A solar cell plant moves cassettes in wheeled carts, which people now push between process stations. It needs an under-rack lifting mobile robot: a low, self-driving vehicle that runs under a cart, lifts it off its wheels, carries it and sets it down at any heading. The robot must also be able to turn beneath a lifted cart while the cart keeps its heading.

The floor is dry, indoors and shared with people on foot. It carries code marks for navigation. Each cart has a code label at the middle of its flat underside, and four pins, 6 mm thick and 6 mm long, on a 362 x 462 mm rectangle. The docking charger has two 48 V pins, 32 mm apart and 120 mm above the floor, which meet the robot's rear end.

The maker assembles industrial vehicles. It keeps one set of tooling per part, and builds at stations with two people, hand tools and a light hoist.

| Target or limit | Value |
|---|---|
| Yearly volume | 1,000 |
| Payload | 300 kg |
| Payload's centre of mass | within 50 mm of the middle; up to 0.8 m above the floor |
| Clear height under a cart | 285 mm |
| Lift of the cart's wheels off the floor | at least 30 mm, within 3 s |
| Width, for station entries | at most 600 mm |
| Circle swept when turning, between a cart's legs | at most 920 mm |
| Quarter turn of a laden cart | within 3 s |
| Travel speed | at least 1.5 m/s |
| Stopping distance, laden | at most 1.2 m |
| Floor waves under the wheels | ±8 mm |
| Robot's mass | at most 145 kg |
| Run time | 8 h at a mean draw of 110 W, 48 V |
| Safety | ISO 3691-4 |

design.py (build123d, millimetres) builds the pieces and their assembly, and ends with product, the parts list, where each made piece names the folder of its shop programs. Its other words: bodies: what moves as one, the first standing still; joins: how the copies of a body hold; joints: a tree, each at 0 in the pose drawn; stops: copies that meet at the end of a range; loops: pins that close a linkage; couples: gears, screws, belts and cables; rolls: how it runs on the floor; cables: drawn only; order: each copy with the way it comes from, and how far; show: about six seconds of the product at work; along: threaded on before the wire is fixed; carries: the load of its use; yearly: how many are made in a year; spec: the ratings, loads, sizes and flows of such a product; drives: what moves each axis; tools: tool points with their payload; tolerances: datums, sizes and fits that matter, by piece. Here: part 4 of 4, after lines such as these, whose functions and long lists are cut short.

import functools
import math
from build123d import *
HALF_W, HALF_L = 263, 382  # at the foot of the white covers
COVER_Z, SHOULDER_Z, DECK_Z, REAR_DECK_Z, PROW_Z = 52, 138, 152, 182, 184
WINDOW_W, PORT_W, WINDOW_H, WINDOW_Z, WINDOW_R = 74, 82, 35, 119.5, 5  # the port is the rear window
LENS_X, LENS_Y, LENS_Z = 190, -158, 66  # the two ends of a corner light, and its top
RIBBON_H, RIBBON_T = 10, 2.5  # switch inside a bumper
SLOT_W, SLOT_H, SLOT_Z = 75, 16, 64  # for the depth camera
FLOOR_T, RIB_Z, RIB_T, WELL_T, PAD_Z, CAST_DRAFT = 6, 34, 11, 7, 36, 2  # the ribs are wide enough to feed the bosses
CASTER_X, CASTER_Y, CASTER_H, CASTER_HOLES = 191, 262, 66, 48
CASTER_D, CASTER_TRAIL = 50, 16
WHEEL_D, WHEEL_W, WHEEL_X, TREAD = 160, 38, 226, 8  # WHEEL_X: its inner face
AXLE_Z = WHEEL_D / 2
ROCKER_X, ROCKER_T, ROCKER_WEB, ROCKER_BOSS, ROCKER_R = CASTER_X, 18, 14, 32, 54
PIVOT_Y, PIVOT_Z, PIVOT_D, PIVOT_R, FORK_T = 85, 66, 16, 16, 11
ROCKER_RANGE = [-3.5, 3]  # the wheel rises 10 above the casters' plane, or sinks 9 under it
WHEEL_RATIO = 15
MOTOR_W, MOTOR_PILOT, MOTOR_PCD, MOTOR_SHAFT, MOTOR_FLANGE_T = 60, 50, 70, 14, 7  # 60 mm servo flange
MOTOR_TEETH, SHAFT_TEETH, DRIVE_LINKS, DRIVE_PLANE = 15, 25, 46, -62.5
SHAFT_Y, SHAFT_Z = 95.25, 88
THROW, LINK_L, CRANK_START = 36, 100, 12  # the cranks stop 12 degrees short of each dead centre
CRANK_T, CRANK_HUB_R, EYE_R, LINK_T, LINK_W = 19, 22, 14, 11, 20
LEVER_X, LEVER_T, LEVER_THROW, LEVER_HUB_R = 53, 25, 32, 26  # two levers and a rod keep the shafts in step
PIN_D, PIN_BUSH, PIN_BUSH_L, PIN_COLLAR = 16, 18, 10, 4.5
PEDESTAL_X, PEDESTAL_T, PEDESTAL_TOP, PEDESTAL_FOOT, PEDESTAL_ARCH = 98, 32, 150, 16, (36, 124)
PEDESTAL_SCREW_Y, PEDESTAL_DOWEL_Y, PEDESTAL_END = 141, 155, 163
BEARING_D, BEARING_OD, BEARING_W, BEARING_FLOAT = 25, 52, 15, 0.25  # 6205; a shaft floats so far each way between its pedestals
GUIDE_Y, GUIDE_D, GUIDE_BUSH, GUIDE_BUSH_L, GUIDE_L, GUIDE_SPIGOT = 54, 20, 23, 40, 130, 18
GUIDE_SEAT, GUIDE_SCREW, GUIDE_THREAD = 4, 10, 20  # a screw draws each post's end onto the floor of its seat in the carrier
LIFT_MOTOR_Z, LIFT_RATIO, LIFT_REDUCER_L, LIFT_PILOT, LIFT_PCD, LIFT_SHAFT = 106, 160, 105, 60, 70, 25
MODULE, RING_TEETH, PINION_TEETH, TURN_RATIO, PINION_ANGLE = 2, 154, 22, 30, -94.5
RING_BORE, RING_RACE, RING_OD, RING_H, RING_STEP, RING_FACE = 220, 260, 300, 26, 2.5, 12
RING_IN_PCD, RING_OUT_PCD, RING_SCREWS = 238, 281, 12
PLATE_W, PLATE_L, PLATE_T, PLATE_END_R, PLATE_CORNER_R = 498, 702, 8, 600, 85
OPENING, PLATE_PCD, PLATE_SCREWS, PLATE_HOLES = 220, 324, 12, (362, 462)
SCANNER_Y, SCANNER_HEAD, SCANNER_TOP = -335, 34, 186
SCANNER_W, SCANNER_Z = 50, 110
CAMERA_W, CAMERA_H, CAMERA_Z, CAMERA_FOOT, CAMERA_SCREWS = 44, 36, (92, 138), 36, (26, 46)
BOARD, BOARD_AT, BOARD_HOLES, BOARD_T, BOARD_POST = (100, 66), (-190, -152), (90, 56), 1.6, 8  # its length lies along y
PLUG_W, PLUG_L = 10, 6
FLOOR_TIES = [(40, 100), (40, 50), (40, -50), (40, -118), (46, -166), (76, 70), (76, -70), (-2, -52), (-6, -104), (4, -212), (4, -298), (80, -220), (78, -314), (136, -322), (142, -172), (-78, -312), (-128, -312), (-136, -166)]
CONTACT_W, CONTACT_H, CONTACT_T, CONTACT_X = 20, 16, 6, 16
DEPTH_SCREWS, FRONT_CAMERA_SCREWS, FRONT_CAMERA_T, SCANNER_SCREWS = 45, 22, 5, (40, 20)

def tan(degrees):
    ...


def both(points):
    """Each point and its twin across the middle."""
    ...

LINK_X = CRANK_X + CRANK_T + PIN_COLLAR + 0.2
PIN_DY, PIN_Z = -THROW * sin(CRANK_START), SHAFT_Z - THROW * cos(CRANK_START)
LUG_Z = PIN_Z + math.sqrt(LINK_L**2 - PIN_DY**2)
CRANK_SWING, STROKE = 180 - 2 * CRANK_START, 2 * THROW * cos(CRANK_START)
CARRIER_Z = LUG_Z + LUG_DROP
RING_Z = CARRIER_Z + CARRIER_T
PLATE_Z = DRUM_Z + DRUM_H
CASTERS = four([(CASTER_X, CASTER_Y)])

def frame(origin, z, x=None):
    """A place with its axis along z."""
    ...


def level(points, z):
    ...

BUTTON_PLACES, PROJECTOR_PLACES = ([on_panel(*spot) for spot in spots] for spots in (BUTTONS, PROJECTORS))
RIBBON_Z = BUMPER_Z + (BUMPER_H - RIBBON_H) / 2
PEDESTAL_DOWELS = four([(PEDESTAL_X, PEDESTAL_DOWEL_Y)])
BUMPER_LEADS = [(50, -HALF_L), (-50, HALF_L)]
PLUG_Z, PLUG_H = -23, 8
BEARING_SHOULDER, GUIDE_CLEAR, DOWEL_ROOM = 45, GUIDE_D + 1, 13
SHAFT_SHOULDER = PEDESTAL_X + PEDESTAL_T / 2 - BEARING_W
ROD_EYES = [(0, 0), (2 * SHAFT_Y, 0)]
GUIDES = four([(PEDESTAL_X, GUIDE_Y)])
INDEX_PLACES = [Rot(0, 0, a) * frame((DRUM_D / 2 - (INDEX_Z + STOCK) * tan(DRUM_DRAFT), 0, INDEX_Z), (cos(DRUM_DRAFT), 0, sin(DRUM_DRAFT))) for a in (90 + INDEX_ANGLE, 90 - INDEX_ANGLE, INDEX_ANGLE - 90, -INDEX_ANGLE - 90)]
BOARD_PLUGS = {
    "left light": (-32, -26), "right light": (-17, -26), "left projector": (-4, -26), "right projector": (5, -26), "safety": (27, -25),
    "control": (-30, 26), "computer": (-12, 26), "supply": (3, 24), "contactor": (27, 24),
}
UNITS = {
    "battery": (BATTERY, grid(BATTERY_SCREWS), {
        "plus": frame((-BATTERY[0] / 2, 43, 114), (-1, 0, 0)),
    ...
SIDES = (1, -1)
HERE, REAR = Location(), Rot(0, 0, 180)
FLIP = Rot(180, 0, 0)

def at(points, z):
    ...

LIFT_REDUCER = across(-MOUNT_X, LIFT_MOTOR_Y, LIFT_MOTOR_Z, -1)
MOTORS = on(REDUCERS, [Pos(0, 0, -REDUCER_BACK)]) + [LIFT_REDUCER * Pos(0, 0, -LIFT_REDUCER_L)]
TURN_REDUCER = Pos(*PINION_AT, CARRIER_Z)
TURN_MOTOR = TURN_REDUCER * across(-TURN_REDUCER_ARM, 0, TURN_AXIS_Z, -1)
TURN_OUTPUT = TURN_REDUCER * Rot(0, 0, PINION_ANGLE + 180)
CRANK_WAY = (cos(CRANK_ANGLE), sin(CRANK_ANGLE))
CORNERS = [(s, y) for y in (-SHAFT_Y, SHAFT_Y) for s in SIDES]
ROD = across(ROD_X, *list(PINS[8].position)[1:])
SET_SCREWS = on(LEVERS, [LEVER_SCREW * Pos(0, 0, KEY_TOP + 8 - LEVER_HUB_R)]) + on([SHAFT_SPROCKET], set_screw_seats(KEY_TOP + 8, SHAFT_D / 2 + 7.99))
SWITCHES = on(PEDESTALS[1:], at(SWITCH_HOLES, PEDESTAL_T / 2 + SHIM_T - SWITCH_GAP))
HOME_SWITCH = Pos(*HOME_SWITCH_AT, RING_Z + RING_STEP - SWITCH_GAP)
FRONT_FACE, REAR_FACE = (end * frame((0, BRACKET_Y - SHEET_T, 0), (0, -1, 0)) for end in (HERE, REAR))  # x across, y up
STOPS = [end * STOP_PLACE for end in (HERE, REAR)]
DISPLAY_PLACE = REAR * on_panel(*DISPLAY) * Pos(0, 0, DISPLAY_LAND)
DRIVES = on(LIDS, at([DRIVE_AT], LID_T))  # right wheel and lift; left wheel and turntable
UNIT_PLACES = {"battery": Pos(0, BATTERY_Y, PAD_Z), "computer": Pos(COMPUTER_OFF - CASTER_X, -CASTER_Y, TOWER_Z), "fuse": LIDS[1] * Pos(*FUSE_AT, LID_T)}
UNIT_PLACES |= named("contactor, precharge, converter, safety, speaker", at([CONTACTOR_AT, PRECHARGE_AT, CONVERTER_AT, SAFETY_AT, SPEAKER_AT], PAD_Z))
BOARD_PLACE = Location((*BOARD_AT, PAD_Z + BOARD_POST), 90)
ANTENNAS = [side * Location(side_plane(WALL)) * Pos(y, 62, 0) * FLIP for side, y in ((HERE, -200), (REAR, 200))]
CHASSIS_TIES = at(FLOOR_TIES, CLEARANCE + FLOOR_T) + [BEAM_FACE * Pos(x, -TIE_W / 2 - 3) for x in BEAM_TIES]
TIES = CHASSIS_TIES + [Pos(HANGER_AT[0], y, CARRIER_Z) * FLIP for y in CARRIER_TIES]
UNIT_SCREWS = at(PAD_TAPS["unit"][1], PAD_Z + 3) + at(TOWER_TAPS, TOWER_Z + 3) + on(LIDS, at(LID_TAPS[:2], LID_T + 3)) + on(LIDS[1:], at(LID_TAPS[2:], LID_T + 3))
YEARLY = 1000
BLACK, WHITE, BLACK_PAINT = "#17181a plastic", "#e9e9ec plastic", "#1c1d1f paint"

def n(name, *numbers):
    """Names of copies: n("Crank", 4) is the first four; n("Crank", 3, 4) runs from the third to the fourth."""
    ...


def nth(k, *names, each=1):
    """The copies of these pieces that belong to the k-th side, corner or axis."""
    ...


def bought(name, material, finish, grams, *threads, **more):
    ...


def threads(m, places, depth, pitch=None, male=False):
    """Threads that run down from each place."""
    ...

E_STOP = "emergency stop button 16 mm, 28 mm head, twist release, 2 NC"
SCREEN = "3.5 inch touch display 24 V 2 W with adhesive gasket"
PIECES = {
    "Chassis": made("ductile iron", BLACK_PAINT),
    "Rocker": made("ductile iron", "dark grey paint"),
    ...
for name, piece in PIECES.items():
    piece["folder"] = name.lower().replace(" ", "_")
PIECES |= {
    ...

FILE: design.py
    "Contact sleeve": bought("brass round spacer M4 x 5, plain, outside 8, tinned", "brass", "tin", 1.5),
    "Ring terminal": bought("flag ring terminal M4, 4 mm2", "copper", "tin", 2),
    "Ribbon switch": bought("ribbon safety switch 10 x 2.3, self-adhesive, 24 V", "PVC", "yellow plastic", 20),
    "Right LED strip": bought("self-adhesive LED strip 24 V 2 W, green and red", "silicone", "#3cf07a plastic", 5),
    "Left LED strip": bought("self-adhesive LED strip 24 V 2 W, green and red", "silicone", "#3cf07a plastic", 5),
    "Power button": bought("lit push button 16 mm, 24 V, blue", "stainless steel", "#4a5cf0 plastic", 14, threads(16, [HERE], 13, 1, True)),
    "Push button": bought("push button 16 mm, 24 V", "aluminium", "#2c2d31 paint", 12, threads(16, [HERE], 13, 1, True)),
    "Button nut": bought("panel nut M16 x 1", "brass", "nickel", 2.5, threads(16, [HERE], 3, 1)),
    "Line projector": bought("red line laser projector M12, 24 V 0.5 W", "aluminium", "#f0284a plastic", 12, threads(12, [HERE], 13, 1, True)),
    "Projector nut": bought("panel nut M12 x 1", "brass", "nickel", 2, threads(12, [HERE], 3, 1)),
    "Stop button ring": bought("yellow legend ring 43 mm for a 16 mm stop button", "PC", "#e0a818 plastic", 1.5),
    "Emergency stop button": bought(E_STOP, "PA6", "#e0a818 plastic", 10, threads(16, [HERE], 13, 1, True)),
    "Emergency stop head": bought(E_STOP, "PA6", "#d42a22 plastic", 6),
    "Display": bought(SCREEN, "ABS", BLACK, 50),
    "Display glass": bought(SCREEN, "glass", "#4f86d8 plastic", 10),
    "Cable duct": bought("self-adhesive flat cable duct 32 x 8 with snap lid, cut to length", "PVC", "light grey plastic", 20),
    "Cable tie mount": bought("self-adhesive cable tie mount 20 x 20 x 8", "PA6", "white plastic", 1.5),
    "Antenna": bought("flat self-adhesive 5G antenna 70 x 20", "polyimide", "black plastic", 3),
    "Board standoff": bought("hexagon board pillar M3, 8 long with a 6 mm stud, 5.5 across flats, brass", "brass", "brass", 1.8, threads(3, [HERE], 6, male=True), threads(3, [Pos(0, 0, BOARD_POST)], 6)),
    "Dowel": {"bought": "ISO2338 6x24"},
    "Mount washer": {"bought": "ISO7089 M8"},
    "Jack bolt": {"bought": "ISO4017 M8x20"},
    "Jack nut": {"bought": "ISO4032 M8"},
}
# Screws that turn, or shake with a short grip, are locked: by a nylon patch where they clamp plastic, which liquid would crack
STEEL_SCREWS = {
    "Caster screw, thread lock": "ISO10642 M6x16", "Reducer screw, thread lock": "ISO4762 M5x20", "Motor screw": "ISO4762 M4x16", "Wheel screw, thread lock": "ISO4762 M6x20", "Foot screw, thread lock": "ISO4762 M8x30",
    "Lid screw, thread lock": "ISO4762 M5x20", "End screw, thread lock": "ISO4762 M10x20", "Guide screw, thread lock": "ISO10642 M10x25",
    "Sprocket set screw, thread lock": "ISO4026 M6x8", "Pinion set screw, thread lock": "ISO4026 M4x5", "Pin set screw, thread lock": "ISO4026 M5x6", "Mount screw": "ISO4762 M6x25", "Lug screw": "ISO10642 M6x20", "Turn drive screw": "ISO10642 M5x20",
    "Ring screw": "ISO4762 M8x25", "Drum screw": "ISO4762 M8x20", "Index screw, thread lock": "ISO7380 M3x8", "Battery screw, thread lock": "ISO4762 M6x16", "Unit screw, nylon patch lock": "ISO4762 M4x10", "Board screw": "ISO4762 M3x6",
    "Bracket screw, thread lock": "ISO4762 M5x12", "Bar screw, thread lock": "ISO4762 M5x12", "Sensor screw": "ISO4762 M3x8", "Camera screw, thread lock": "ISO4762 M4x10", "Charge screw": "ISO4762 M4x10", "Lens screw, nylon patch lock": "ISO7380 M4x10",
}
BLACK_SCREWS = {"Hub cover screw, nylon patch lock": "ISO7380 M4x10", "Guard screw, nylon patch lock": "ISO7380 M4x10", "Window screw, nylon patch lock": "ISO7380 M4x10", "Plate screw": "ISO10642 M8x25", "Deck screw, nylon patch lock": "ISO7380 M4x14"}
PIECES |= {name: {"bought": size} for name, size in STEEL_SCREWS.items()} | {name: {"bought": size, "finish": "blackened steel"} for name, size in BLACK_SCREWS.items()}

X, Y, Z = [1, 0, 0], [0, 1, 0], [0, 0, 1]
NX, NY, NZ = [-1, 0, 0], [0, -1, 0], [0, 0, -1]
# Right and left are those of someone who faces the button end
SIDE_NAMES, CORNER_NAMES = ("right", "left"), ("front right", "front left", "rear right", "rear left")
OUT, IN = (X, NX), (NX, X)

BODIES = {"chassis": ["Chassis-1"]}
JOINTS, COUPLES, LOOPS, JOINS = [], [], [], []
# Bushes and dowels are drawn at their fitted size; they get their grip from their own oversize
# Circlips are opened with pliers and spring into their grooves: "snap"


def hinge(name, parent, point, axis, members, **more):
    BODIES[name] = members
    JOINTS.append({"name": name, "type": "hinge", "on": parent, "moves": name, "at": list(point), "axis": axis, **more})


for k, (side, s) in enumerate(zip(SIDE_NAMES, SIDES)):
    hinge(f"{side} rocker", "chassis", (s * ROCKER_X, PIVOT_Y, PIVOT_Z), X, nth(k, "Rocker", "Wheel reducer", "Servo motor", "Caster plate") + nth(k, "Rocker bush", each=2) + nth(k, "Reducer screw, thread lock", each=6) + nth(k, "Motor screw", "Caster screw, thread lock", each=4), range=ROCKER_RANGE, holds_by="load")
    hinge(f"{side} wheel", f"{side} rocker", (s * (WHEEL_X + WHEEL_W / 2), 0, AXLE_Z), X, nth(k, "Wheel reducer flange", "Wheel hub", "Tyre", "Hub cover") + nth(k, "Wheel screw, thread lock", each=6) + nth(k, "Hub cover screw, nylon patch lock", each=3))
    hinge(f"{side} rotor", f"{side} rocker", MOTORS[k].position, X, nth(k, "Servo rotor", "Wheel reducer sun"))
    COUPLES.append({"follows": f"{side} rotor", "drive": f"{side} wheel", "ratio": WHEEL_RATIO, "between": nth(k, "Wheel reducer sun", "Wheel reducer flange"), "unit": True})
    JOINS += [[bush, f"Rocker-{k + 1}", "press"] for bush in nth(k, "Rocker bush", each=2)] + [[*nth(k, "Tyre", "Wheel hub"), "overmould"], [*nth(k, "Pin circlip", "Rocker pin"), "snap"]]
    JOINS += [[*nth(k, "Ribbon switch"), "Chassis-1", "glue"], [*nth(k, "Bumper"), "Chassis-1", "glue"], [*nth(k, "Antenna"), "Front cover-1", "glue"], [f"{side.title()} LED strip-1", f"{side.title()} lens-1", "glue"]]
for k, (corner_name, (x, y)) in enumerate(zip(("rear right", "rear left", "front right", "front left"), CASTERS)):
    hinge(f"{corner_name} swivel", f"{SIDE_NAMES[k]} rocker" if y > 0 else "chassis", (x, y, CASTER_H - 6), Z, nth(k, "Caster fork"))
    hinge(f"{corner_name} caster", f"{corner_name} swivel", (x, y + CASTER_TRAIL, CASTER_D / 2), X, nth(k, "Caster wheel"))


def crank_members(k):
    cranks = nth(k, "Crank", "Crank key", "Crank circlip", "Support ring", "Bearing inner ring", "Link pin", each=2) + nth(k + 1, "Pin circlip", each=2)
    return nth(k, "Crank shaft", "Sync lever", "Lever key", "Sprocket set screw, thread lock") + cranks + [f"Link pin-{k + 9}", f"Pin circlip-{k + 11}"]


hinge("lift crank", "chassis", (0, -SHAFT_Y, SHAFT_Z), NX, crank_members(0) + ["Sprocket key-1", "Shaft sprocket-1"] + n("Sprocket set screw, thread lock", 3, 4), range=[0, CRANK_SWING])
hinge("rear crank", "chassis", (0, SHAFT_Y, SHAFT_Z), NX, crank_members(1))
ROD_PINS = [list((ROD * place).position) for place in at(ROD_EYES, LINK_T / 2)]
hinge("coupling rod", "lift crank", ROD_PINS[0], X, ["Coupling rod-1", *n("Link bush", 9, 10)])
LOOPS.append({"between": ["coupling rod", "rear crank"], "at": ROD_PINS[1], "axis": X})
JOINS += [join for k in (1, 2) for join in ([f"Link bush-{k + 8}", "Coupling rod-1", "press"], [f"Link pin-{k + 8}", f"Sync lever-{k}", "press"])]
hinge("lift sprocket", "chassis", LIFT_REDUCER.position, NX, ["Lift reducer shaft-1", "Motor sprocket-1", "End washer-1", "End screw, thread lock-1"])
hinge("lift rotor", "chassis", MOTORS[2].position, NX, ["Servo rotor-3", "Lift reducer sun-1"])
FIXED_TIES, RISING_TIES = n("Cable tie mount", len(CHASSIS_TIES)), n("Cable tie mount", len(CHASSIS_TIES) + 1, len(TIES))
JOINS += [[name, "Chassis-1", "glue"] for name in ("Cable duct-1", *FIXED_TIES)] + [[name, "Carrier-1", "glue"] for name in RISING_TIES]
BODIES["carrier"] = ["Carrier-1", "Turn reducer-1", "Turn motor-1", "Slewing inner ring-1", "Gear guard-1", "Rack window-1", "Dowel-5", *n("Window screw, nylon patch lock", 4), "Proximity switch-3", "Switch nut-3", *n("Guide post", 4), *n("Guide screw, thread lock", 4), *n("Lug", 4), *n("Lug screw", 8), *n("Link pin", 5, 8), *n("Pin circlip", 7, 10), *n("Turn drive screw", 4), *n("Motor screw", 13, 16), *n("Ring screw", RING_SCREWS), *n("Guard screw, nylon patch lock", 4), "Cable bracket-1", *n("Bar screw, thread lock", 3, 4), *RISING_TIES]
JOINTS.append({"name": "lift", "type": "slide", "on": "chassis", "moves": "carrier", "at": [0, 0, CARRIER_Z], "axis": Z, "range": [0, math.ceil(STROKE * 10) / 10]})
for k, (corner_name, (s, y)) in enumerate(zip(CORNER_NAMES, CORNERS)):
    middle = s * (LINK_X + LINK_T / 2)
    hinge(f"{corner_name} link", "lift crank" if y < 0 else "rear crank", (middle, y + PIN_DY, PIN_Z), X, nth(k, "Link") + nth(k, "Link bush", each=2))
    LOOPS.append({"between": [f"{corner_name} link", "carrier"], "at": [middle, y, LUG_Z], "axis": X})
    JOINS += [[bush, f"Link-{k + 1}", "press"] for bush in nth(k, "Link bush", each=2)]
    JOINS += [[*nth(k, "Link pin", "Crank"), "press"], [f"Link pin-{k + 5}", f"Lug-{k + 1}", "press"], [*nth(k, "Guide post"), "Carrier-1", "press"], [*nth(k, "Dowel"), "Chassis-1", "press"]]
    JOINS += [[*nth(k, "Bearing inner ring"), f"Crank shaft-{k // 2 + 1}", "press"], [*nth(k, "Crank circlip"), f"Crank shaft-{k // 2 + 1}", "snap"]]
    JOINS += [[*nth(k, "Guide bush"), f"Pedestal-{k % 2 + 1}", "press"]]
JOINS += [[f"Pin circlip-{k + 3}", f"Link pin-{k + 1}", "snap"] for k in range(10)]
JOINS += [["Dowel-5", "Carrier-1", "press"], ["Floor window-1", "Chassis-1", "glue"], ["Window-1", "Front cover-1", "glue"], ["Code plate-1", "Top plate-1", "glue"], ["Display-1", "Rear panel-1", "glue"]]
hinge("turntable", "carrier", (0, 0, RING_Z + RING_H / 2), Z, ["Slewing outer ring-1", "Drum-1", "Top plate-1", "Code plate-1", "Tag-1", "Tag housing-1", *n("Drum screw", RING_SCREWS), *n("Plate screw", PLATE_SCREWS), *n("Index plate", 4), *n("Index screw, thread lock", 4)])
hinge("pinion", "carrier", TURN_REDUCER.position, Z, ["Turn reducer shaft-1", "Pinion-1", "Pinion set screw, thread lock-1"])
hinge("turn rotor", "carrier", TURN_MOTOR.position, X, ["Turn rotor-1", "Turn reducer sun-1"])
COUPLES += [
    {"follows": "lift sprocket", "drive": "lift crank", "ratio": SHAFT_TEETH / MOTOR_TEETH, "between": ["Motor sprocket-1", "Shaft sprocket-1"], "belt": "Drive chain-1"},
    {"follows": "lift rotor", "drive": "lift sprocket", "ratio": LIFT_RATIO, "between": ["Lift reducer sun-1", "Lift reducer shaft-1"], "unit": True},
    {"follows": "pinion", "drive": "turntable", "ratio": -RING_TEETH / PINION_TEETH, "between": ["Pinion-1", "Slewing outer ring-1"]},
    {"follows": "turn rotor", "drive": "pinion", "ratio": TURN_RATIO, "between": ["Turn reducer sun-1", "Turn reducer shaft-1"], "unit": True},
]


def put(names, way=None, travel=40):
    return {"put": [names] if isinstance(names, str) else names, **({"from": [round(v, 4) for v in way], "travel": travel} if way else {})}


def group(name, steps, way, travel):
    """Built aside, then put in as one."""
    return [{"group": name, "steps": steps}, put("@" + name, way, travel)]


def axis_of(place, sign=1):
    return [sign * v for v in place.z_axis.direction]


def caster_steps(k):
    return [put(nth(k, "Caster plate", "Caster fork", "Caster wheel"), NZ, 55), put(nth(k, "Caster screw, thread lock", each=4), Z, 20)]


def rocker_steps(k):
    """Its caster goes down through the collar, before the lid is on."""
    steps = [put(nth(k, "Rocker")), put(f"Rocker bush-{2 * k + 1}", X, 15), put(f"Rocker bush-{2 * k + 2}", NX, 15), *caster_steps(k)]
    return [*group(f"{SIDE_NAMES[k]} rocker", steps, Z, 100), put(nth(k, "Rocker pin"), OUT[k], 100), put(nth(k, "Pin circlip"), IN[k], 8), put(nth(k, "Pin set screw, thread lock"), Z, 20)]


def drive_steps(k):
    """Gearmotor and wheel go in from the side, and are changed that way."""
    out, inward = OUT[k], IN[k]
    gearmotor = [put(nth(k, "Wheel reducer", "Wheel reducer flange", "Wheel reducer sun")), put(nth(k, "Servo motor", "Servo rotor"), inward), put(nth(k, "Motor screw", each=4), inward, 135)]
    steps = [*group(f"{SIDE_NAMES[k]} gearmotor", gearmotor, out, 210), put(nth(k, "Reducer screw, thread lock", each=6), out, 70)]
    steps += group(f"{SIDE_NAMES[k]} wheel", [put(nth(k, "Wheel hub")), {"put": nth(k, "Tyre"), "in_place": "poured"}], out, 45)  # the tyre is injected round its hub
    return steps + [put(nth(k, "Wheel screw, thread lock", each=6), out, 35), put(nth(k, "Hub cover"), out, 15), put(nth(k, "Hub cover screw, nylon patch lock", each=3), out, 20)]


def set_screw_step(k):
    return put(f"Sprocket set screw, thread lock-{k + 1}", axis_of(SET_SCREWS[k]), 25)


def pinned(name, piece, k, way, *steps):
    """A loose crank, lever or lug, with the k-th link pin pressed in on the bench."""
    return {"group": name, "steps": [put(piece), put(f"Link pin-{k}", way, 25), *steps]}


def shaft_steps(k):
    end, radial = ("front", "rear")[k], [0, *CRANK_WAY]
    steps = [put(nth(k, "Crank shaft")), put(nth(k, "Lever key"), radial, 10), pinned(f"{end} lever", nth(k, "Sync lever"), k + 9, NX), put(f"@{end} lever", X, 100), set_screw_step(k)]
    steps += [] if k else [put("Sprocket key-1", radial, 10), put("Shaft sprocket-1", NX, 110), set_screw_step(2), set_screw_step(3)]
    return group(f"{end} shaft", steps, NX, 80)


def crank_steps(k):
    name, out = f"{CORNER_NAMES[k]} crank", OUT[k % 2]
    return [pinned(name, nth(k, "Crank"), k + 1, out), put("@" + name, out, 30), put(nth(k, "Crank circlip"), out, 8)]


def link_steps(k):
    """A link goes on its crank with the lug already pinned to it."""
    name, out = CORNER_NAMES[k], OUT[k % 2]
    link = group(f"{name} link", [put(nth(k, "Link")), put(nth(k, "Link bush", each=2), X, 15)], out, 20)
    return [pinned(f"{name} lug", nth(k, "Lug"), k + 5, out, *link, put(f"Pin circlip-{k + 7}", out, 8)), put(f"@{name} lug", out, 20), put(f"Pin circlip-{k + 3}", out, 8)]


def each_side(make_names, travel):
    """A step from outside for each side; make_names gives the copies of a corner."""
    return [put(make_names(k) + make_names(k + 2), OUT[k], travel) for k in (0, 1)]


def panel_steps(k):
    stop = axis_of(STOPS[k])
    steps = [put(("Front panel-1", "Rear panel-1")[k]), put(nth(k, "Stop button ring"), stop, 10), put(nth(k, "Emergency stop button", "Emergency stop head"), stop), put(f"Button nut-{k + 5}", axis_of(STOPS[k], -1))]
    if k:
        return steps + [put(["Display-1", "Display glass-1"], axis_of(DISPLAY_PLACE), 20)]
    for body, nut, place in zip(["Power button-1", *n("Push button", 3), *n("Line projector", 2)], n("Button nut", 4) + n("Projector nut", 2), BUTTON_PLACES + PROJECTOR_PLACES):
        steps += [put(body, axis_of(place), 45), put(nut, axis_of(place, -1))]
    return steps


LIFT_FRAME = [
    put("Pedestal-1"), *shaft_steps(0), *shaft_steps(1), put("Pedestal-2", NX, 70), put(n("Proximity switch", 2), X, 45), put(n("Switch nut", 2), X, 15),
    *each_side(lambda k: nth(k, "Bearing inner ring", "Bearing outer ring"), 50), *each_side(lambda k: nth(k, "Support ring"), 30), put(n("Crank key", 4), [0, *CRANK_WAY], 10),
    put(n("Guide bush", 4), Z, 45), put(n("Rubber buffer", 2), Z, 15),
    *(step for k in range(4) for step in crank_steps(k)),
    *group("coupling rod", [put("Coupling rod-1"), put(n("Link bush", 9, 10), X, 15)], NX, 20), put(n("Pin circlip", 11, 12), NX, 8),
    *(step for k in range(4) for step in link_steps(k)),
]
LIFT_DRIVE = [
    put("Motor mount-1"), *group("jack", [put("Jack bolt-1"), put("Jack nut-1", NY, 20)], Y, 15),
    put(["Lift reducer-1", "Lift reducer shaft-1", "Lift reducer sun-1"], X, 55), put(n("Mount screw", 4), NX, 35), put(["Servo motor-3", "Servo rotor-3"], X), put(n("Motor screw", 9, 12), X, 135),
    put("Motor sprocket-1", NX, 45), put("End washer-1", NX, 10), put("End screw, thread lock-1", NX, 25),
]
TURN_DRIVE = [
    put(["Turn reducer-1", "Turn reducer shaft-1", "Turn reducer sun-1"]), put(["Turn motor-1", "Turn rotor-1"], X), put(n("Motor screw", 13, 16), X, 115),
    put("Pinion-1", Z, 30), put("Pinion set screw, thread lock-1", list(TURN_OUTPUT.x_axis.direction), 15),
]
CARRIER_STEPS = [
    put("Carrier-1"), put("Dowel-5", Z, 20), put(n("Guide post", 4), NZ, 15), put(n("Guide screw, thread lock", 4), Z, 30), put(["Cable bracket-1", *RISING_TIES], NZ, 20), put(n("Bar screw, thread lock", 3, 4), NZ, 20),
    *group("turn drive", TURN_DRIVE, NZ, 35), put(n("Turn drive screw", 4), Z, 25), put("Proximity switch-3", NZ, 20), put("Switch nut-3", NZ, 30),
]
ORDER = [
    put("Chassis-1"), put("Floor window-1", Z), put(n("Dowel", 4), Z, 20), *caster_steps(2), *caster_steps(3),
    put(["Cable duct-1", *FIXED_TIES[: len(FLOOR_TIES)]], Z), put(FIXED_TIES[len(FLOOR_TIES) :], NY, 10),
    put(n("Rocker buffer", 4), Z, 20), *rocker_steps(0), *rocker_steps(1), put(n("Drive lid", 2), Z, 20), put(n("Lid screw, thread lock", 6), Z, 25),
    *group("camera post", [put("Camera bracket-1"), put(n("Code camera", 2), NY, 10), put(n("Camera screw, thread lock", 4), Y, 15)], Z, 100), put(n("Bracket screw, thread lock", 5, 6), Z, 20),
    put(["Main contactor-1", "Precharge resistor-1", "Converter-1", "Safety controller-1", "Speaker-1"], Z, 60), put(n("Unit screw, nylon patch lock", 10), Z, 20),
    *group("lift frame", LIFT_FRAME, Z, 150), put(n("Foot screw, thread lock", 4), Z, 130), put("Cable bar-1", Z, 20), put(n("Bar screw, thread lock", 2), Z, 20),
    *group("lift drive", LIFT_DRIVE, Z, 120), put(n("Mount washer", 2), Z), put(n("Foot screw, thread lock", 5, 6), Z), {"put": ["Drive chain-1"], "in_place": "wound"},  # the chain is closed by a connecting link
    put(n("Board standoff", 4), Z, 15), put("Stop board-1", Z, 60), put(n("Board screw", 4), Z, 15),
    put([*n("Servo drive", 2), "Main fuse-1", "Navigation computer-1"], Z, 60), put(n("Unit screw, nylon patch lock", 11, len(UNIT_SCREWS)), Z, 20),
    *group("front sensors", [put("Scanner bracket-1"), put(["Depth camera-1", "Front camera-1"], NY, 10), put(n("Sensor screw", 5, 6), NY, 15), put(n("Sensor screw", 7, 8), Y, 15)], Z, 60),
    put(n("Bracket screw, thread lock", 2), Z, 20), put("Laser scanner-1", Z, 45), put(n("Sensor screw", 4), NY, 15),
    *group("charge port", [put("Charge block-1"), put(n("Charge contact", 2), Y, 10), put(n("Contact sleeve", 2), NY, 10), put(n("Ring terminal", 2), NY, 10), put(n("Charge screw", 2), NY, 15), put("Charge bracket-1", NY, 20), put(n("Charge screw", 3, 4), Y, 20)], Z, 60),
    put(n("Bracket screw, thread lock", 3, 4), Z, 20), put("Battery-1", Z, 130), put(n("Battery screw, thread lock", 4), Z, 25),
    *group("carrier", CARRIER_STEPS, Z, 140), put(n("Lug screw", 8), Z, 25),
    put(["Slewing inner ring-1", "Slewing outer ring-1"], Z, 30), put(n("Ring screw", RING_SCREWS), Z), put("Rack window-1", Z), put(n("Window screw, nylon patch lock", 4), Z),
    *(put(nth(k, name), way, 150) for name in ("Ribbon switch", "Bumper") for k, way in enumerate((NY, Y))),
    *(step for side, s in zip(SIDE_NAMES, SIDES) for step in group(f"{side} light", [put(f"{side.title()} lens-1"), put(f"{side.title()} LED strip-1", Z, 15)], Z, 40)), put(n("Lens screw, nylon patch lock", 4), Z, 20),
    *group("front panel", panel_steps(0), Z, 140), *group("rear panel", panel_steps(1), Z, 140),
    put(n("Wheel arch", 2), Z, 130), put(n("Cover post", 8), Z, 20), *drive_steps(0), *drive_steps(1),
    *group("front cover", [put("Front cover-1"), put("Window-1", Y, 10), put("Antenna-1", NX, 10), put("Antenna-2", X, 10)], Z, 150), put("Rear cover-1", Z, 150),
    put("Front deck-1", Z, 70), put("Rear deck-1", Z, 70), put(n("Deck screw, nylon patch lock", 8), Z, 50),
    put("Gear guard-1", Z), put(n("Guard screw, nylon patch lock", 4), Z, 20),
    *group("drum", [put("Drum-1"), *(put(nth(k, name), axis_of(place), 12) for k, place in enumerate(INDEX_PLACES) for name in ("Index plate", "Index screw, thread lock"))], Z, 20), put(n("Drum screw", RING_SCREWS), Z, 55),
    *group("top plate", [put("Top plate-1"), put(["Code plate-1", "Tag-1"], Z, 20), put("Tag housing-1", NZ, 15)], Z, 20), put(n("Plate screw", PLATE_SCREWS), Z, 30),
]

# ---------------------------------------------------------------- cables

# None passes through or over the chain, and each stays 15 from it
BEND = 3.5  # radius of a cable's bends, in diameters
RED, BLUE, GREY, GREEN, ORANGE, YELLOW, JET = (f"{colour} rubber" for colour in ("red", "blue", "grey", "green", "orange", "yellow", "black"))


def plug(kind, name, place=None):
    """Where the cable leaves a case's plug."""
    return (place or UNIT_PLACES[kind]) * UNITS[kind][2][name] * Pos(0, 0, PLUG_L)


def corners(start, way, end=None):
    """Each word of way runs the cable along an axis: y-120 to that y, a bare y to the far end's; words joined by commas slant."""
    points = [start]
    for word in way.split():
        point = list(points[-1])
        for move in word.split(","):
            axis = "xyz".index(move[0])
            point[axis] = float(move[1:]) if move[1:] else list(end)[axis]
        points.append(Vector(point))
    return points + [end] * (end is not None)


def run(body, d, points):
    """A stretch of cable that is tied to one body, with its corners rounded."""
    legs = [b - a for a, b in zip(points, points[1:])]
    backs = [0] + [BEND * d * tan(a.get_angle(b) / 2) for a, b in zip(legs, legs[1:])] + [0]
    shares = [min(1, leg.length / (a + b + 1e-6)) for leg, a, b in zip(legs, backs, backs[1:])]  # a short leg is shared by its two bends
    ways = [leg.normalized() for leg in legs]
    stops = [(points[0], ways[0])]
    for k in range(1, len(legs)):
        back = backs[k] * min(shares[k - 1], shares[k])
        stops += [(points[k] - ways[k - 1] * back, ways[k - 1]), (points[k] + ways[k] * back, ways[k])]
    stops.append((points[-1], ways[-1]))
    return [[body, [round(v, 2) for v in point], [round(v, 3) for v in way]] for k, (point, way) in enumerate(stops) if k == 0 or (point - stops[k - 1][0]).length > 0.1]


def lead(d, finish, start, way, end):
    return {"d": d, "finish": finish, "through": run("chassis", d, corners(start.position, way, end.position))}


def slack_lead(d, finish, body, start, first_way, tie, way, end):
    """Tied to a moving body, then free as far as a tie on the chassis."""
    return {"d": d, "finish": finish, "through": run(body, d, corners(start.position, first_way)) + run("chassis", d, corners(Vector(tie), way, end.position))}


def behind(place, depth):
    return place * Pos(0, 0, -depth) * FLIP


def drive(side, name):
    return plug("drive", name, DRIVES[SIDE_NAMES.index(side)])


def board(name):
    return BOARD_PLACE * Pos(*BOARD_PLUGS[name], BOARD_T)


MOTOR_TOP, MOTOR_SIDE = MOTOR_W / 2 + PLUG_H, MOTOR_W / 2 + 5
WHEEL_PLUGS = [[motor * frame((0, MOTOR_TOP, PLUG_Z + s), (0, 1, 0)) for s in (5, -5)] for motor in MOTORS[:2]]
LIFT_PLUGS = [MOTORS[2] * frame((s, MOTOR_SIDE, PLUG_Z - 10), (0, 0, -1)) for s in (5, -5)]
TURN_PLUGS = [TURN_MOTOR * frame((-10, MOTOR_SIDE, PLUG_Z + s), (-1, 0, 0)) for s in (5, -5)]
CHARGE_LUGS = [behind(REAR_FACE * Pos(x, WINDOW_Z - 6), 12) for x in (-CONTACT_X, CONTACT_X)]
STRIP_ENDS = [frame((s * (HALF_W - 4.4), LENS_Y - 12, COVER_Z + 8), (-s, 0, 0)) for s in SIDES]
RIBBON_ENDS = [frame((x, math.copysign(HALF_L - 2.2, y), RIBBON_Z + RIBBON_H / 2), (0, -y, 0)) for x, y in BUMPER_LEADS]
CAMERA_ENDS = [frame((0, -CAMERA_W / 2, z), (0, -1, 0)) for z in CAMERA_Z]
FRONT_CAMERA_END = FRONT_FACE * frame((0, WINDOW_Z - 14.5, FRONT_CAMERA_T / 2), (0, -1, 0))
SCANNER_ENDS = [frame((x, SCANNER_Y + 12, SCANNER_Z), (0, 0, -1)) for x in (-12, 12)]

# Rails
#   48 V drives, 30 A lasting and 60 A for seconds: battery, through the 40 A slow fuse and the contactor; a pair of 6 mm2 cores to each drive
#     The resistor across the contactor charges the drives' capacitors before it closes; it passes 0.4 A at most
#   48 V auxiliary: the battery's fused 5 A output, to the converter; the power button switches both outputs at the battery's on-off input
#     The battery shuts the drives' output at 5 % of its charge, and keeps the rest for this one, so that a flat robot can release its brakes
#   Charging, 20 A: from the contacts to the battery's charge switch, which keeps them dead off the dock; 4 mm2
#   24 V, 5 A: converter, to the stop board, which feeds the computer, the lights, the contactor's coil and the safety controller,
#     and through that the drives' logic, encoders and brakes, which so stay live in every stop
#   5 V, 1 A: the computer's USB sockets
# Loads
#   right wheel and lift: the right drive; left wheel and turntable: the left drive
#   each motor with its brake (11 A, 33 A peak; 24 V 0.3 A): an orange cable; its encoder: a green one
#   lift end switches: the right drive; home switch: the left drive
#   both stop buttons, both bumpers, the scanner's field outputs, and the reset and brake release buttons: the safety controller
#   scanner, cameras, display, lift jog button, speaker and antennas: the computer; drives and battery: its CAN bus
#   corner lights and line projectors: the stop board's transistors, switched by the computer. There is no fan.
# Stops, by the yellow cables
#   scanner: the drives brake on a ramp of 1.5 m/s2 into the battery; after 1.2 s both channels of safe torque off open, and the brakes close
#   stop button or bumper: the same, and the stop board's two relays open the contactor too. It closes again only after a reset,
#     and only if both relays and the contactor's mirror contact have read back as open
#   brake release, while it is held: the wheels' brakes open with the torque off, and the robot can be pushed, whatever has stopped it
CABLES = [
    lead(6, RED, plug("battery", "plus"), "x", plug("fuse", "in")),  # battery plus to the fuse
    lead(6, RED, plug("fuse", "out"), "z164 y266 x,y230 y200 z126 y,z106", plug("contactor", "line")),  # fuse to the contactor
    lead(6, RED, plug("contactor", "left load"), "z100 x,z108 z", drive("left", "plus")),  # plus to the left drive
    lead(6, BLUE, plug("battery", "left minus"), "y154 x y192 y204,z", drive("left", "minus")),  # minus to the left drive
    lead(6, BLUE, plug("battery", "right minus"), "y154 x y192 y204,z", drive("right", "minus")),  # minus to the right drive
    lead(6, RED, plug("contactor", "right load"), "z116 x-174 z68 x-144 x-128,y168 x120 x134,y182 x z94 y188,z104 z", drive("right", "plus")),  # plus to the right drive
    slack_lead(7, ORANGE, "right rocker", WHEEL_PLUGS[0][0], "z165 x178,y52,z135", (213.5, 168, 139), "y190,z", drive("right", "motor 2")),  # right wheel motor and brake
    slack_lead(5, GREEN, "right rocker", WHEEL_PLUGS[0][1], "z161 x166,y52,z135", (198.5, 168, 139), "y190,z", drive("right", "encoder 2")),  # right wheel encoder
    slack_lead(7, ORANGE, "left rocker", WHEEL_PLUGS[1][0], "z165 x-178,y52,z135", (-213.5, 168, 139), "y190,z", drive("left", "motor 1")),  # left wheel motor and brake
    slack_lead(5, GREEN, "left rocker", WHEEL_PLUGS[1][1], "z161 x-166,y52,z135", (-198.5, 168, 139), "y190,z", drive("left", "encoder 1")),  # left wheel encoder
    slack_lead(7, ORANGE, "carrier", TURN_PLUGS[0], "y-152 y-118,z157 y-96 x66,y-62 y146 z110 x40", (-90, 165, 146), "x-120 x,z", drive("left", "motor 2")),  # turn motor and brake
    slack_lead(5, GREEN, "carrier", TURN_PLUGS[1], "y-152 y-118,z158 y-102 x73,y-74 y147 z97 x40", (-90, 155, 147), "x-120 x,z", drive("left", "encoder 2")),  # turn encoder
    slack_lead(3, JET, "carrier", behind(HOME_SWITCH, 41), "z129 y-106 x79,y-76,z159 y148 z89 x40", (-90, 146, 148), "x-125 x-155,z x", drive("left", "input 2")),  # home switch
    lead(7, ORANGE, LIFT_PLUGS[0], "x146 y-216 z42 y-168 x42 y112 y128,z58 y162 x130 x140,z62 x170 z y202 x,y210", drive("right", "motor 1")),  # lift motor and brake
    lead(5, GREEN, LIFT_PLUGS[1], "x138 y-218 z62 x100 x76,z38 x36 y142 x62 x90,z66 x170 y192 z100 x,z114 z", drive("right", "encoder 1")),  # lift encoder
    lead(5, YELLOW, plug("safety", "drives"), "z82 y-168 x182 x150,z50 x50 y-142 y-130,z38 y142 z76 x92 x120,z104 x y194 y206,z", drive("right", "safety 1")),  # 24 V, quick stop and safe torque off, to the right drive
    lead(5, YELLOW, drive("right", "safety 2"), "y182 x160 z76 x134 x120,y168 x-174 z y194 x,y206", drive("left", "safety 2")),  # and on to the left drive
    lead(4, GREY, plug("computer", "can"), "y-202 z54 x-140 y-158 y-134,z30 y130 z66 x-176 y196 z x", drive("left", "can 1")),  # CAN to the left drive
    lead(4, GREY, drive("left", "can 2"), "y192 y184,z112 y162 z74 x160 z y188 x,y198", drive("right", "can 1")),  # CAN on to the right drive
    lead(4, GREY, drive("right", "can 2"), "y192 y184,z112 y154 x182 x158,z x", plug("battery", "can")),  # CAN on to the battery
    lead(3, RED, plug("contactor", "resistor in"), "z112 x-166 y144 z74 x-92 x-76,y x", plug("precharge", "in")),  # precharge, from the line side
    lead(3, RED, plug("contactor", "resistor out"), "z108 x-170 y146 z70 x-100 x-94,y x", plug("precharge", "out")),  # precharge, to the load side
    lead(4, YELLOW, board("contactor"), "z66 y-96 z38 x-174 y-156 x-146 y-136 y-126,z30 y142 z68 x-174 z110 x-210 x-220,y x", plug("contactor", "coil")),  # contactor's coil and mirror contact
    lead(4, JET, plug("battery", "auxiliary"), "y168 x-112,y158 y134 z66 x-122,z56 z30 y-132 y-142,z38 y-160 x-138,y-176 y-224 z78 x y", plug("converter", "in")),  # 48 V to the converter
    lead(3, JET, behind(SWITCHES[0], 41), "x-52 y160 z66 x132 x140,y168 x168 z y190 x,y206", drive("right", "input 1")),  # lift bottom switch
    lead(3, JET, behind(SWITCHES[1], 41), "x-64 y128 z74 y156 x176 y198 z x", drive("right", "input 2")),  # lift top switch
    lead(4, JET, plug("converter", "out"), "z78 x y", board("supply")),  # 24 V to the stop board
    lead(4, JET, board("computer"), "z66 y-196 x z", plug("computer", "supply")),  # 24 V to the computer
    lead(3, GREY, plug("computer", "lights"), "y z58 x,z52", board("control")),  # light signals
    lead(4, YELLOW, plug("safety", "board"), "z84 y-226 x106 z40 y-304 x0 x-24,z64 x-108 y-216 y-210,z62 y-202 x-112,y-194 y-176 x y", board("safety")),  # 24 V, both stop channels and the read-back
    lead(4, GREY, CAMERA_ENDS[0], "y-38 x28 z40 x0 y-304 z70 x y-242 y-232,z62 y-208 z", plug("computer", "floor camera")),  # floor code camera
    lead(4, GREY, CAMERA_ENDS[1], "y-36 z92 x-6,z84 z38 y-286 y-306,z58 y-326 x-96 y-302 y-282,z78 y-162 x-124 y-182 y-194,z y-206 x,y-216", plug("computer", "rack camera")),  # rack code camera
    lead(4, GREY, behind(DISPLAY_PLACE, 12), "y332 x146,y324 y314 y294,z110 y164 z80 x-128 y124 z30 y-134 y-148,z44 y-170 x-138,y-180 y-206 z78 x,z88 z", plug("computer", "display")),  # display
    lead(3, JET, behind(BUTTON_PLACES[0], 26), "y-300 x-110 z68 y-170 x-134 z38 y-140 y-132,z30 y130 z46 x,z62 z", plug("battery", "switch")),  # power button
    lead(3, YELLOW, behind(STOPS[1], 27), "y318 x-158 z108 y284 x-154,y278 y202 z72 y164 z52 x-138 x-128,z62 x32 z42 y-152 z62 x164 x176,z74 x y", plug("safety", "rear stop")),  # rear stop button
    lead(3, YELLOW, RIBBON_ENDS[1], "y356 z62 x152 y314 z108 y148 z64 x78 z36 y-140 y-146,z38 y-160 z59 x148 x164,z74 x198 y x", plug("safety", "rear bumper")),  # rear bumper
    lead(3, YELLOW, behind(STOPS[0], 27), "y-322 y-312,z78 y-296 x y-188 y-182,z76 y", plug("safety", "front stop")),  # front stop button
    lead(3, YELLOW, RIBBON_ENDS[0], "y-316 x130 y-236 x142,y-224 y-200 x z74 y", plug("safety", "front bumper")),  # front bumper
    lead(3, YELLOW, SCANNER_ENDS[1], "z52 y-206 x90 x98,z60 x146 x160,z74 x y", plug("safety", "scanner")),  # scanner's field outputs
    lead(3, JET, behind(BUTTON_PLACES[1], 26), "y-304 z76 x6 z42 y-158 x34 x50,z58 x76 x82,y x144 x160,z74 x", plug("safety", "reset")),  # reset button
    lead(3, JET, behind(BUTTON_PLACES[2], 26), "y-322 z46 x-70 x-62,y-330 x10 y x32 x48,z62 x142 x158,z78 x170 x176,z74 x", plug("safety", "release")),  # brake release button
    lead(3, GREY, plug("computer", "safety"), "y-210 z64 y-324 x2 x16,z50 x192 z78 x212 y-178 x,y-172 y", plug("safety", "computer")),  # state of the stop circuit
    lead(4, GREY, SCANNER_ENDS[0], "z96 x-72 x-92,y-304 x z136 y", plug("computer", "scanner")),  # scanner's supply and data
    lead(3, GREY, behind(FRONT_FACE * Pos(0, SLOT_Z), 0), "y-328 x-100 z84 y z134 x", plug("computer", "depth camera")),  # depth camera
    lead(3, GREY, FRONT_CAMERA_END, "z91 y-328 x-108 y-304 x-128 z132 y x", plug("computer", "front camera")),  # front camera
    lead(3, JET, plug("speaker", "sound"), "x14 y-302 y-308,z42 y-330 x-72 y-302 x-140 z94 x z132 y", plug("computer", "speaker")),  # speaker
    lead(2, JET, ANTENNAS[0] * Pos(0, 0, 1), "x216 z78 y-322 z42 x86 y-350 x-140 y-298 z94 x z130 y", plug("computer", "right antenna")),  # right antenna
    lead(2, JET, ANTENNAS[1] * Pos(0, 0, 1), "x-236 y z130 x", plug("computer", "left antenna")),  # left antenna
    lead(3, JET, STRIP_ENDS[0], "x228 x216,y-182 x90 y-220 y-234,z46 y-350 x-118 y-328 y-312,z62 y-200 x-132 x-138,z60 x y", board("right light")),  # right corner light
    lead(3, JET, STRIP_ENDS[1], "x-228 x-214,y x", board("left light")),  # left corner light
    lead(3, JET, behind(PROJECTOR_PLACES[0], 36), "y-326 y-316,z88 y-274 x-96,y-268 y z58 x", board("left projector")),  # left projector
    lead(3, JET, behind(PROJECTOR_PLACES[1], 36), "y-324 x64 y-354 x42 x28,z84 x-96 y-160 z62 x-136 x-148,y x", board("right projector")),  # right projector
    lead(4, RED, CHARGE_LUGS[0], "y", plug("battery", "charge plus")),  # charge plus
    lead(4, BLUE, CHARGE_LUGS[1], "y", plug("battery", "charge minus")),  # charge minus
    lead(3, JET, behind(BUTTON_PLACES[3], 26), "y-334 x,y-314,z", plug("computer", "button")),  # lift jog button
]


def seats(places, d, position):
    return [{"at": list(place), "d": d, "size": "H7", "position": position} for place in places]


def drawing(*features, **more):
    return {"general": "ISO 2768-mK", **more, "features": [feature for group in features for feature in group]}

# Four posts of one carrier run in two pedestals on one chassis: the positions of these seats and dowels add up to less than GUIDE_PLAY
TOLERANCES = {
    "Chassis": drawing(seats(level(PEDESTAL_DOWELS, PAD_Z - 6), 6, 0.05)),
    "Pedestal": drawing(
        seats(level(both([(SHAFT_Y, SHAFT_Z)]), (PEDESTAL_T - BEARING_W) / 2), BEARING_OD, 0.05),
        seats(both([(GUIDE_Y, PEDESTAL_TOP - GUIDE_BUSH_L / 2, 0)]), GUIDE_BUSH, 0.08),
        seats([(-PEDESTAL_DOWEL_Y, PAD_Z + 6, 0)], 6, 0.05),
        [{"at": [x, SHAFT_Z + (BEARING_OD + BEARING_SHOULDER) / 4, PEDESTAL_T / 2 - BEARING_W - BEARING_FLOAT], "place": 0.05} for x in (SHAFT_Y, -SHAFT_Y)],
        datums=[[SHAFT_Y, PAD_Z, 0], [0, PEDESTAL_TOP - 10, PEDESTAL_T / 2], [3 - PEDESTAL_DOWEL_Y, PAD_Z + 6, 0]],
    ),
    "Carrier": drawing(seats(level(GUIDES, GUIDE_SEAT / 2), GUIDE_SPIGOT, 0.05)),
    "Crank shaft": drawing([{"at": [0, BEARING_D / 2 + 1, s * SHAFT_SHOULDER], "place": 0.1} for s in SIDES]),
    "Crank": drawing(seats([(THROW, 0, CRANK_T / 2)], PIN_D, 0.05)),
    "Sync lever": drawing(seats([(0, LEVER_THROW, LEVER_T / 2)], PIN_D, 0.05)),
    "Link": drawing(seats(level([(0, 0), (LINK_L, 0)], LINK_T / 2), PIN_BUSH, 0.05)),
    "Coupling rod": drawing(seats(level(ROD_EYES, LINK_T / 2), PIN_BUSH, 0.05)),
}

MOTOR_SPEED = 3000 * 6  # degrees a second
product = {
    "name": "Under-rack lifting mobile robot",
    "yearly": YEARLY,
    "pieces": PIECES,
    "bodies": BODIES,
    "joins": JOINS,
    "joints": JOINTS,
    "loops": LOOPS,
    "couples": COUPLES,
    "stops": [{"joint": f"{side} rocker", "at": end, "between": [f"Rocker-{k + 1}", stop]} for k, side in enumerate(SIDE_NAMES) for end, stop in zip(ROCKER_RANGE, nth(k, "Rocker buffer", each=2))],
    "drives": [
        *({"joint": f"{side} wheel", "by": nth(k, "Servo motor", "Servo rotor"), "rated": 18, "peak": 50, "speed": MOTOR_SPEED / WHEEL_RATIO, "brake": True} for k, side in enumerate(SIDE_NAMES)),
        {"joint": "lift crank", "by": ["Servo motor-3", "Servo rotor-3"], "rated": 190, "peak": 300, "speed": MOTOR_SPEED / LIFT_RATIO * MOTOR_TEETH / SHAFT_TEETH, "brake": True},  # the drive limits the motor to what the reducer bears
        {"joint": "turntable", "by": ["Turn motor-1", "Turn rotor-1"], "rated": 110, "peak": 250, "speed": 60, "brake": True},
    ],
    "tools": [{"on": "Top plate-1", "at": [0, 0, PLATE_Z + PLATE_T], "payload_kg": 300}],
    "rolls": {"along": NY, "wheels": [[f"{side} wheel", f"Tyre-{k + 1}"] for k, side in enumerate(SIDE_NAMES)] + [[f"{name} caster", f"Caster wheel-{k + 1}"] for k, name in enumerate(("rear right", "rear left", "front right", "front left"))]},
    "carries": [{"on": ["Top plate-1"], "newtons": 2950}],
    "tolerances": TOLERANCES,
    "cables": CABLES,
    "order": ORDER,
    "show": [{"light": True, "seconds": 0.3}, {"move": {"roll": 400}, "seconds": 1.3}, {"move": {"lift crank": CRANK_SWING}, "seconds": 2.4}, {"move": {"turntable": 90}, "seconds": 1.6}, {"move": {"roll": 0}, "seconds": 1.3}, {"move": {"turntable": 0, "lift crank": 0}, "seconds": 2.4}],
    "spec": {"size": [540, 778, 255], "grams": 128000, "volts": 48, "watts": 110, "run_hours": 8},
}
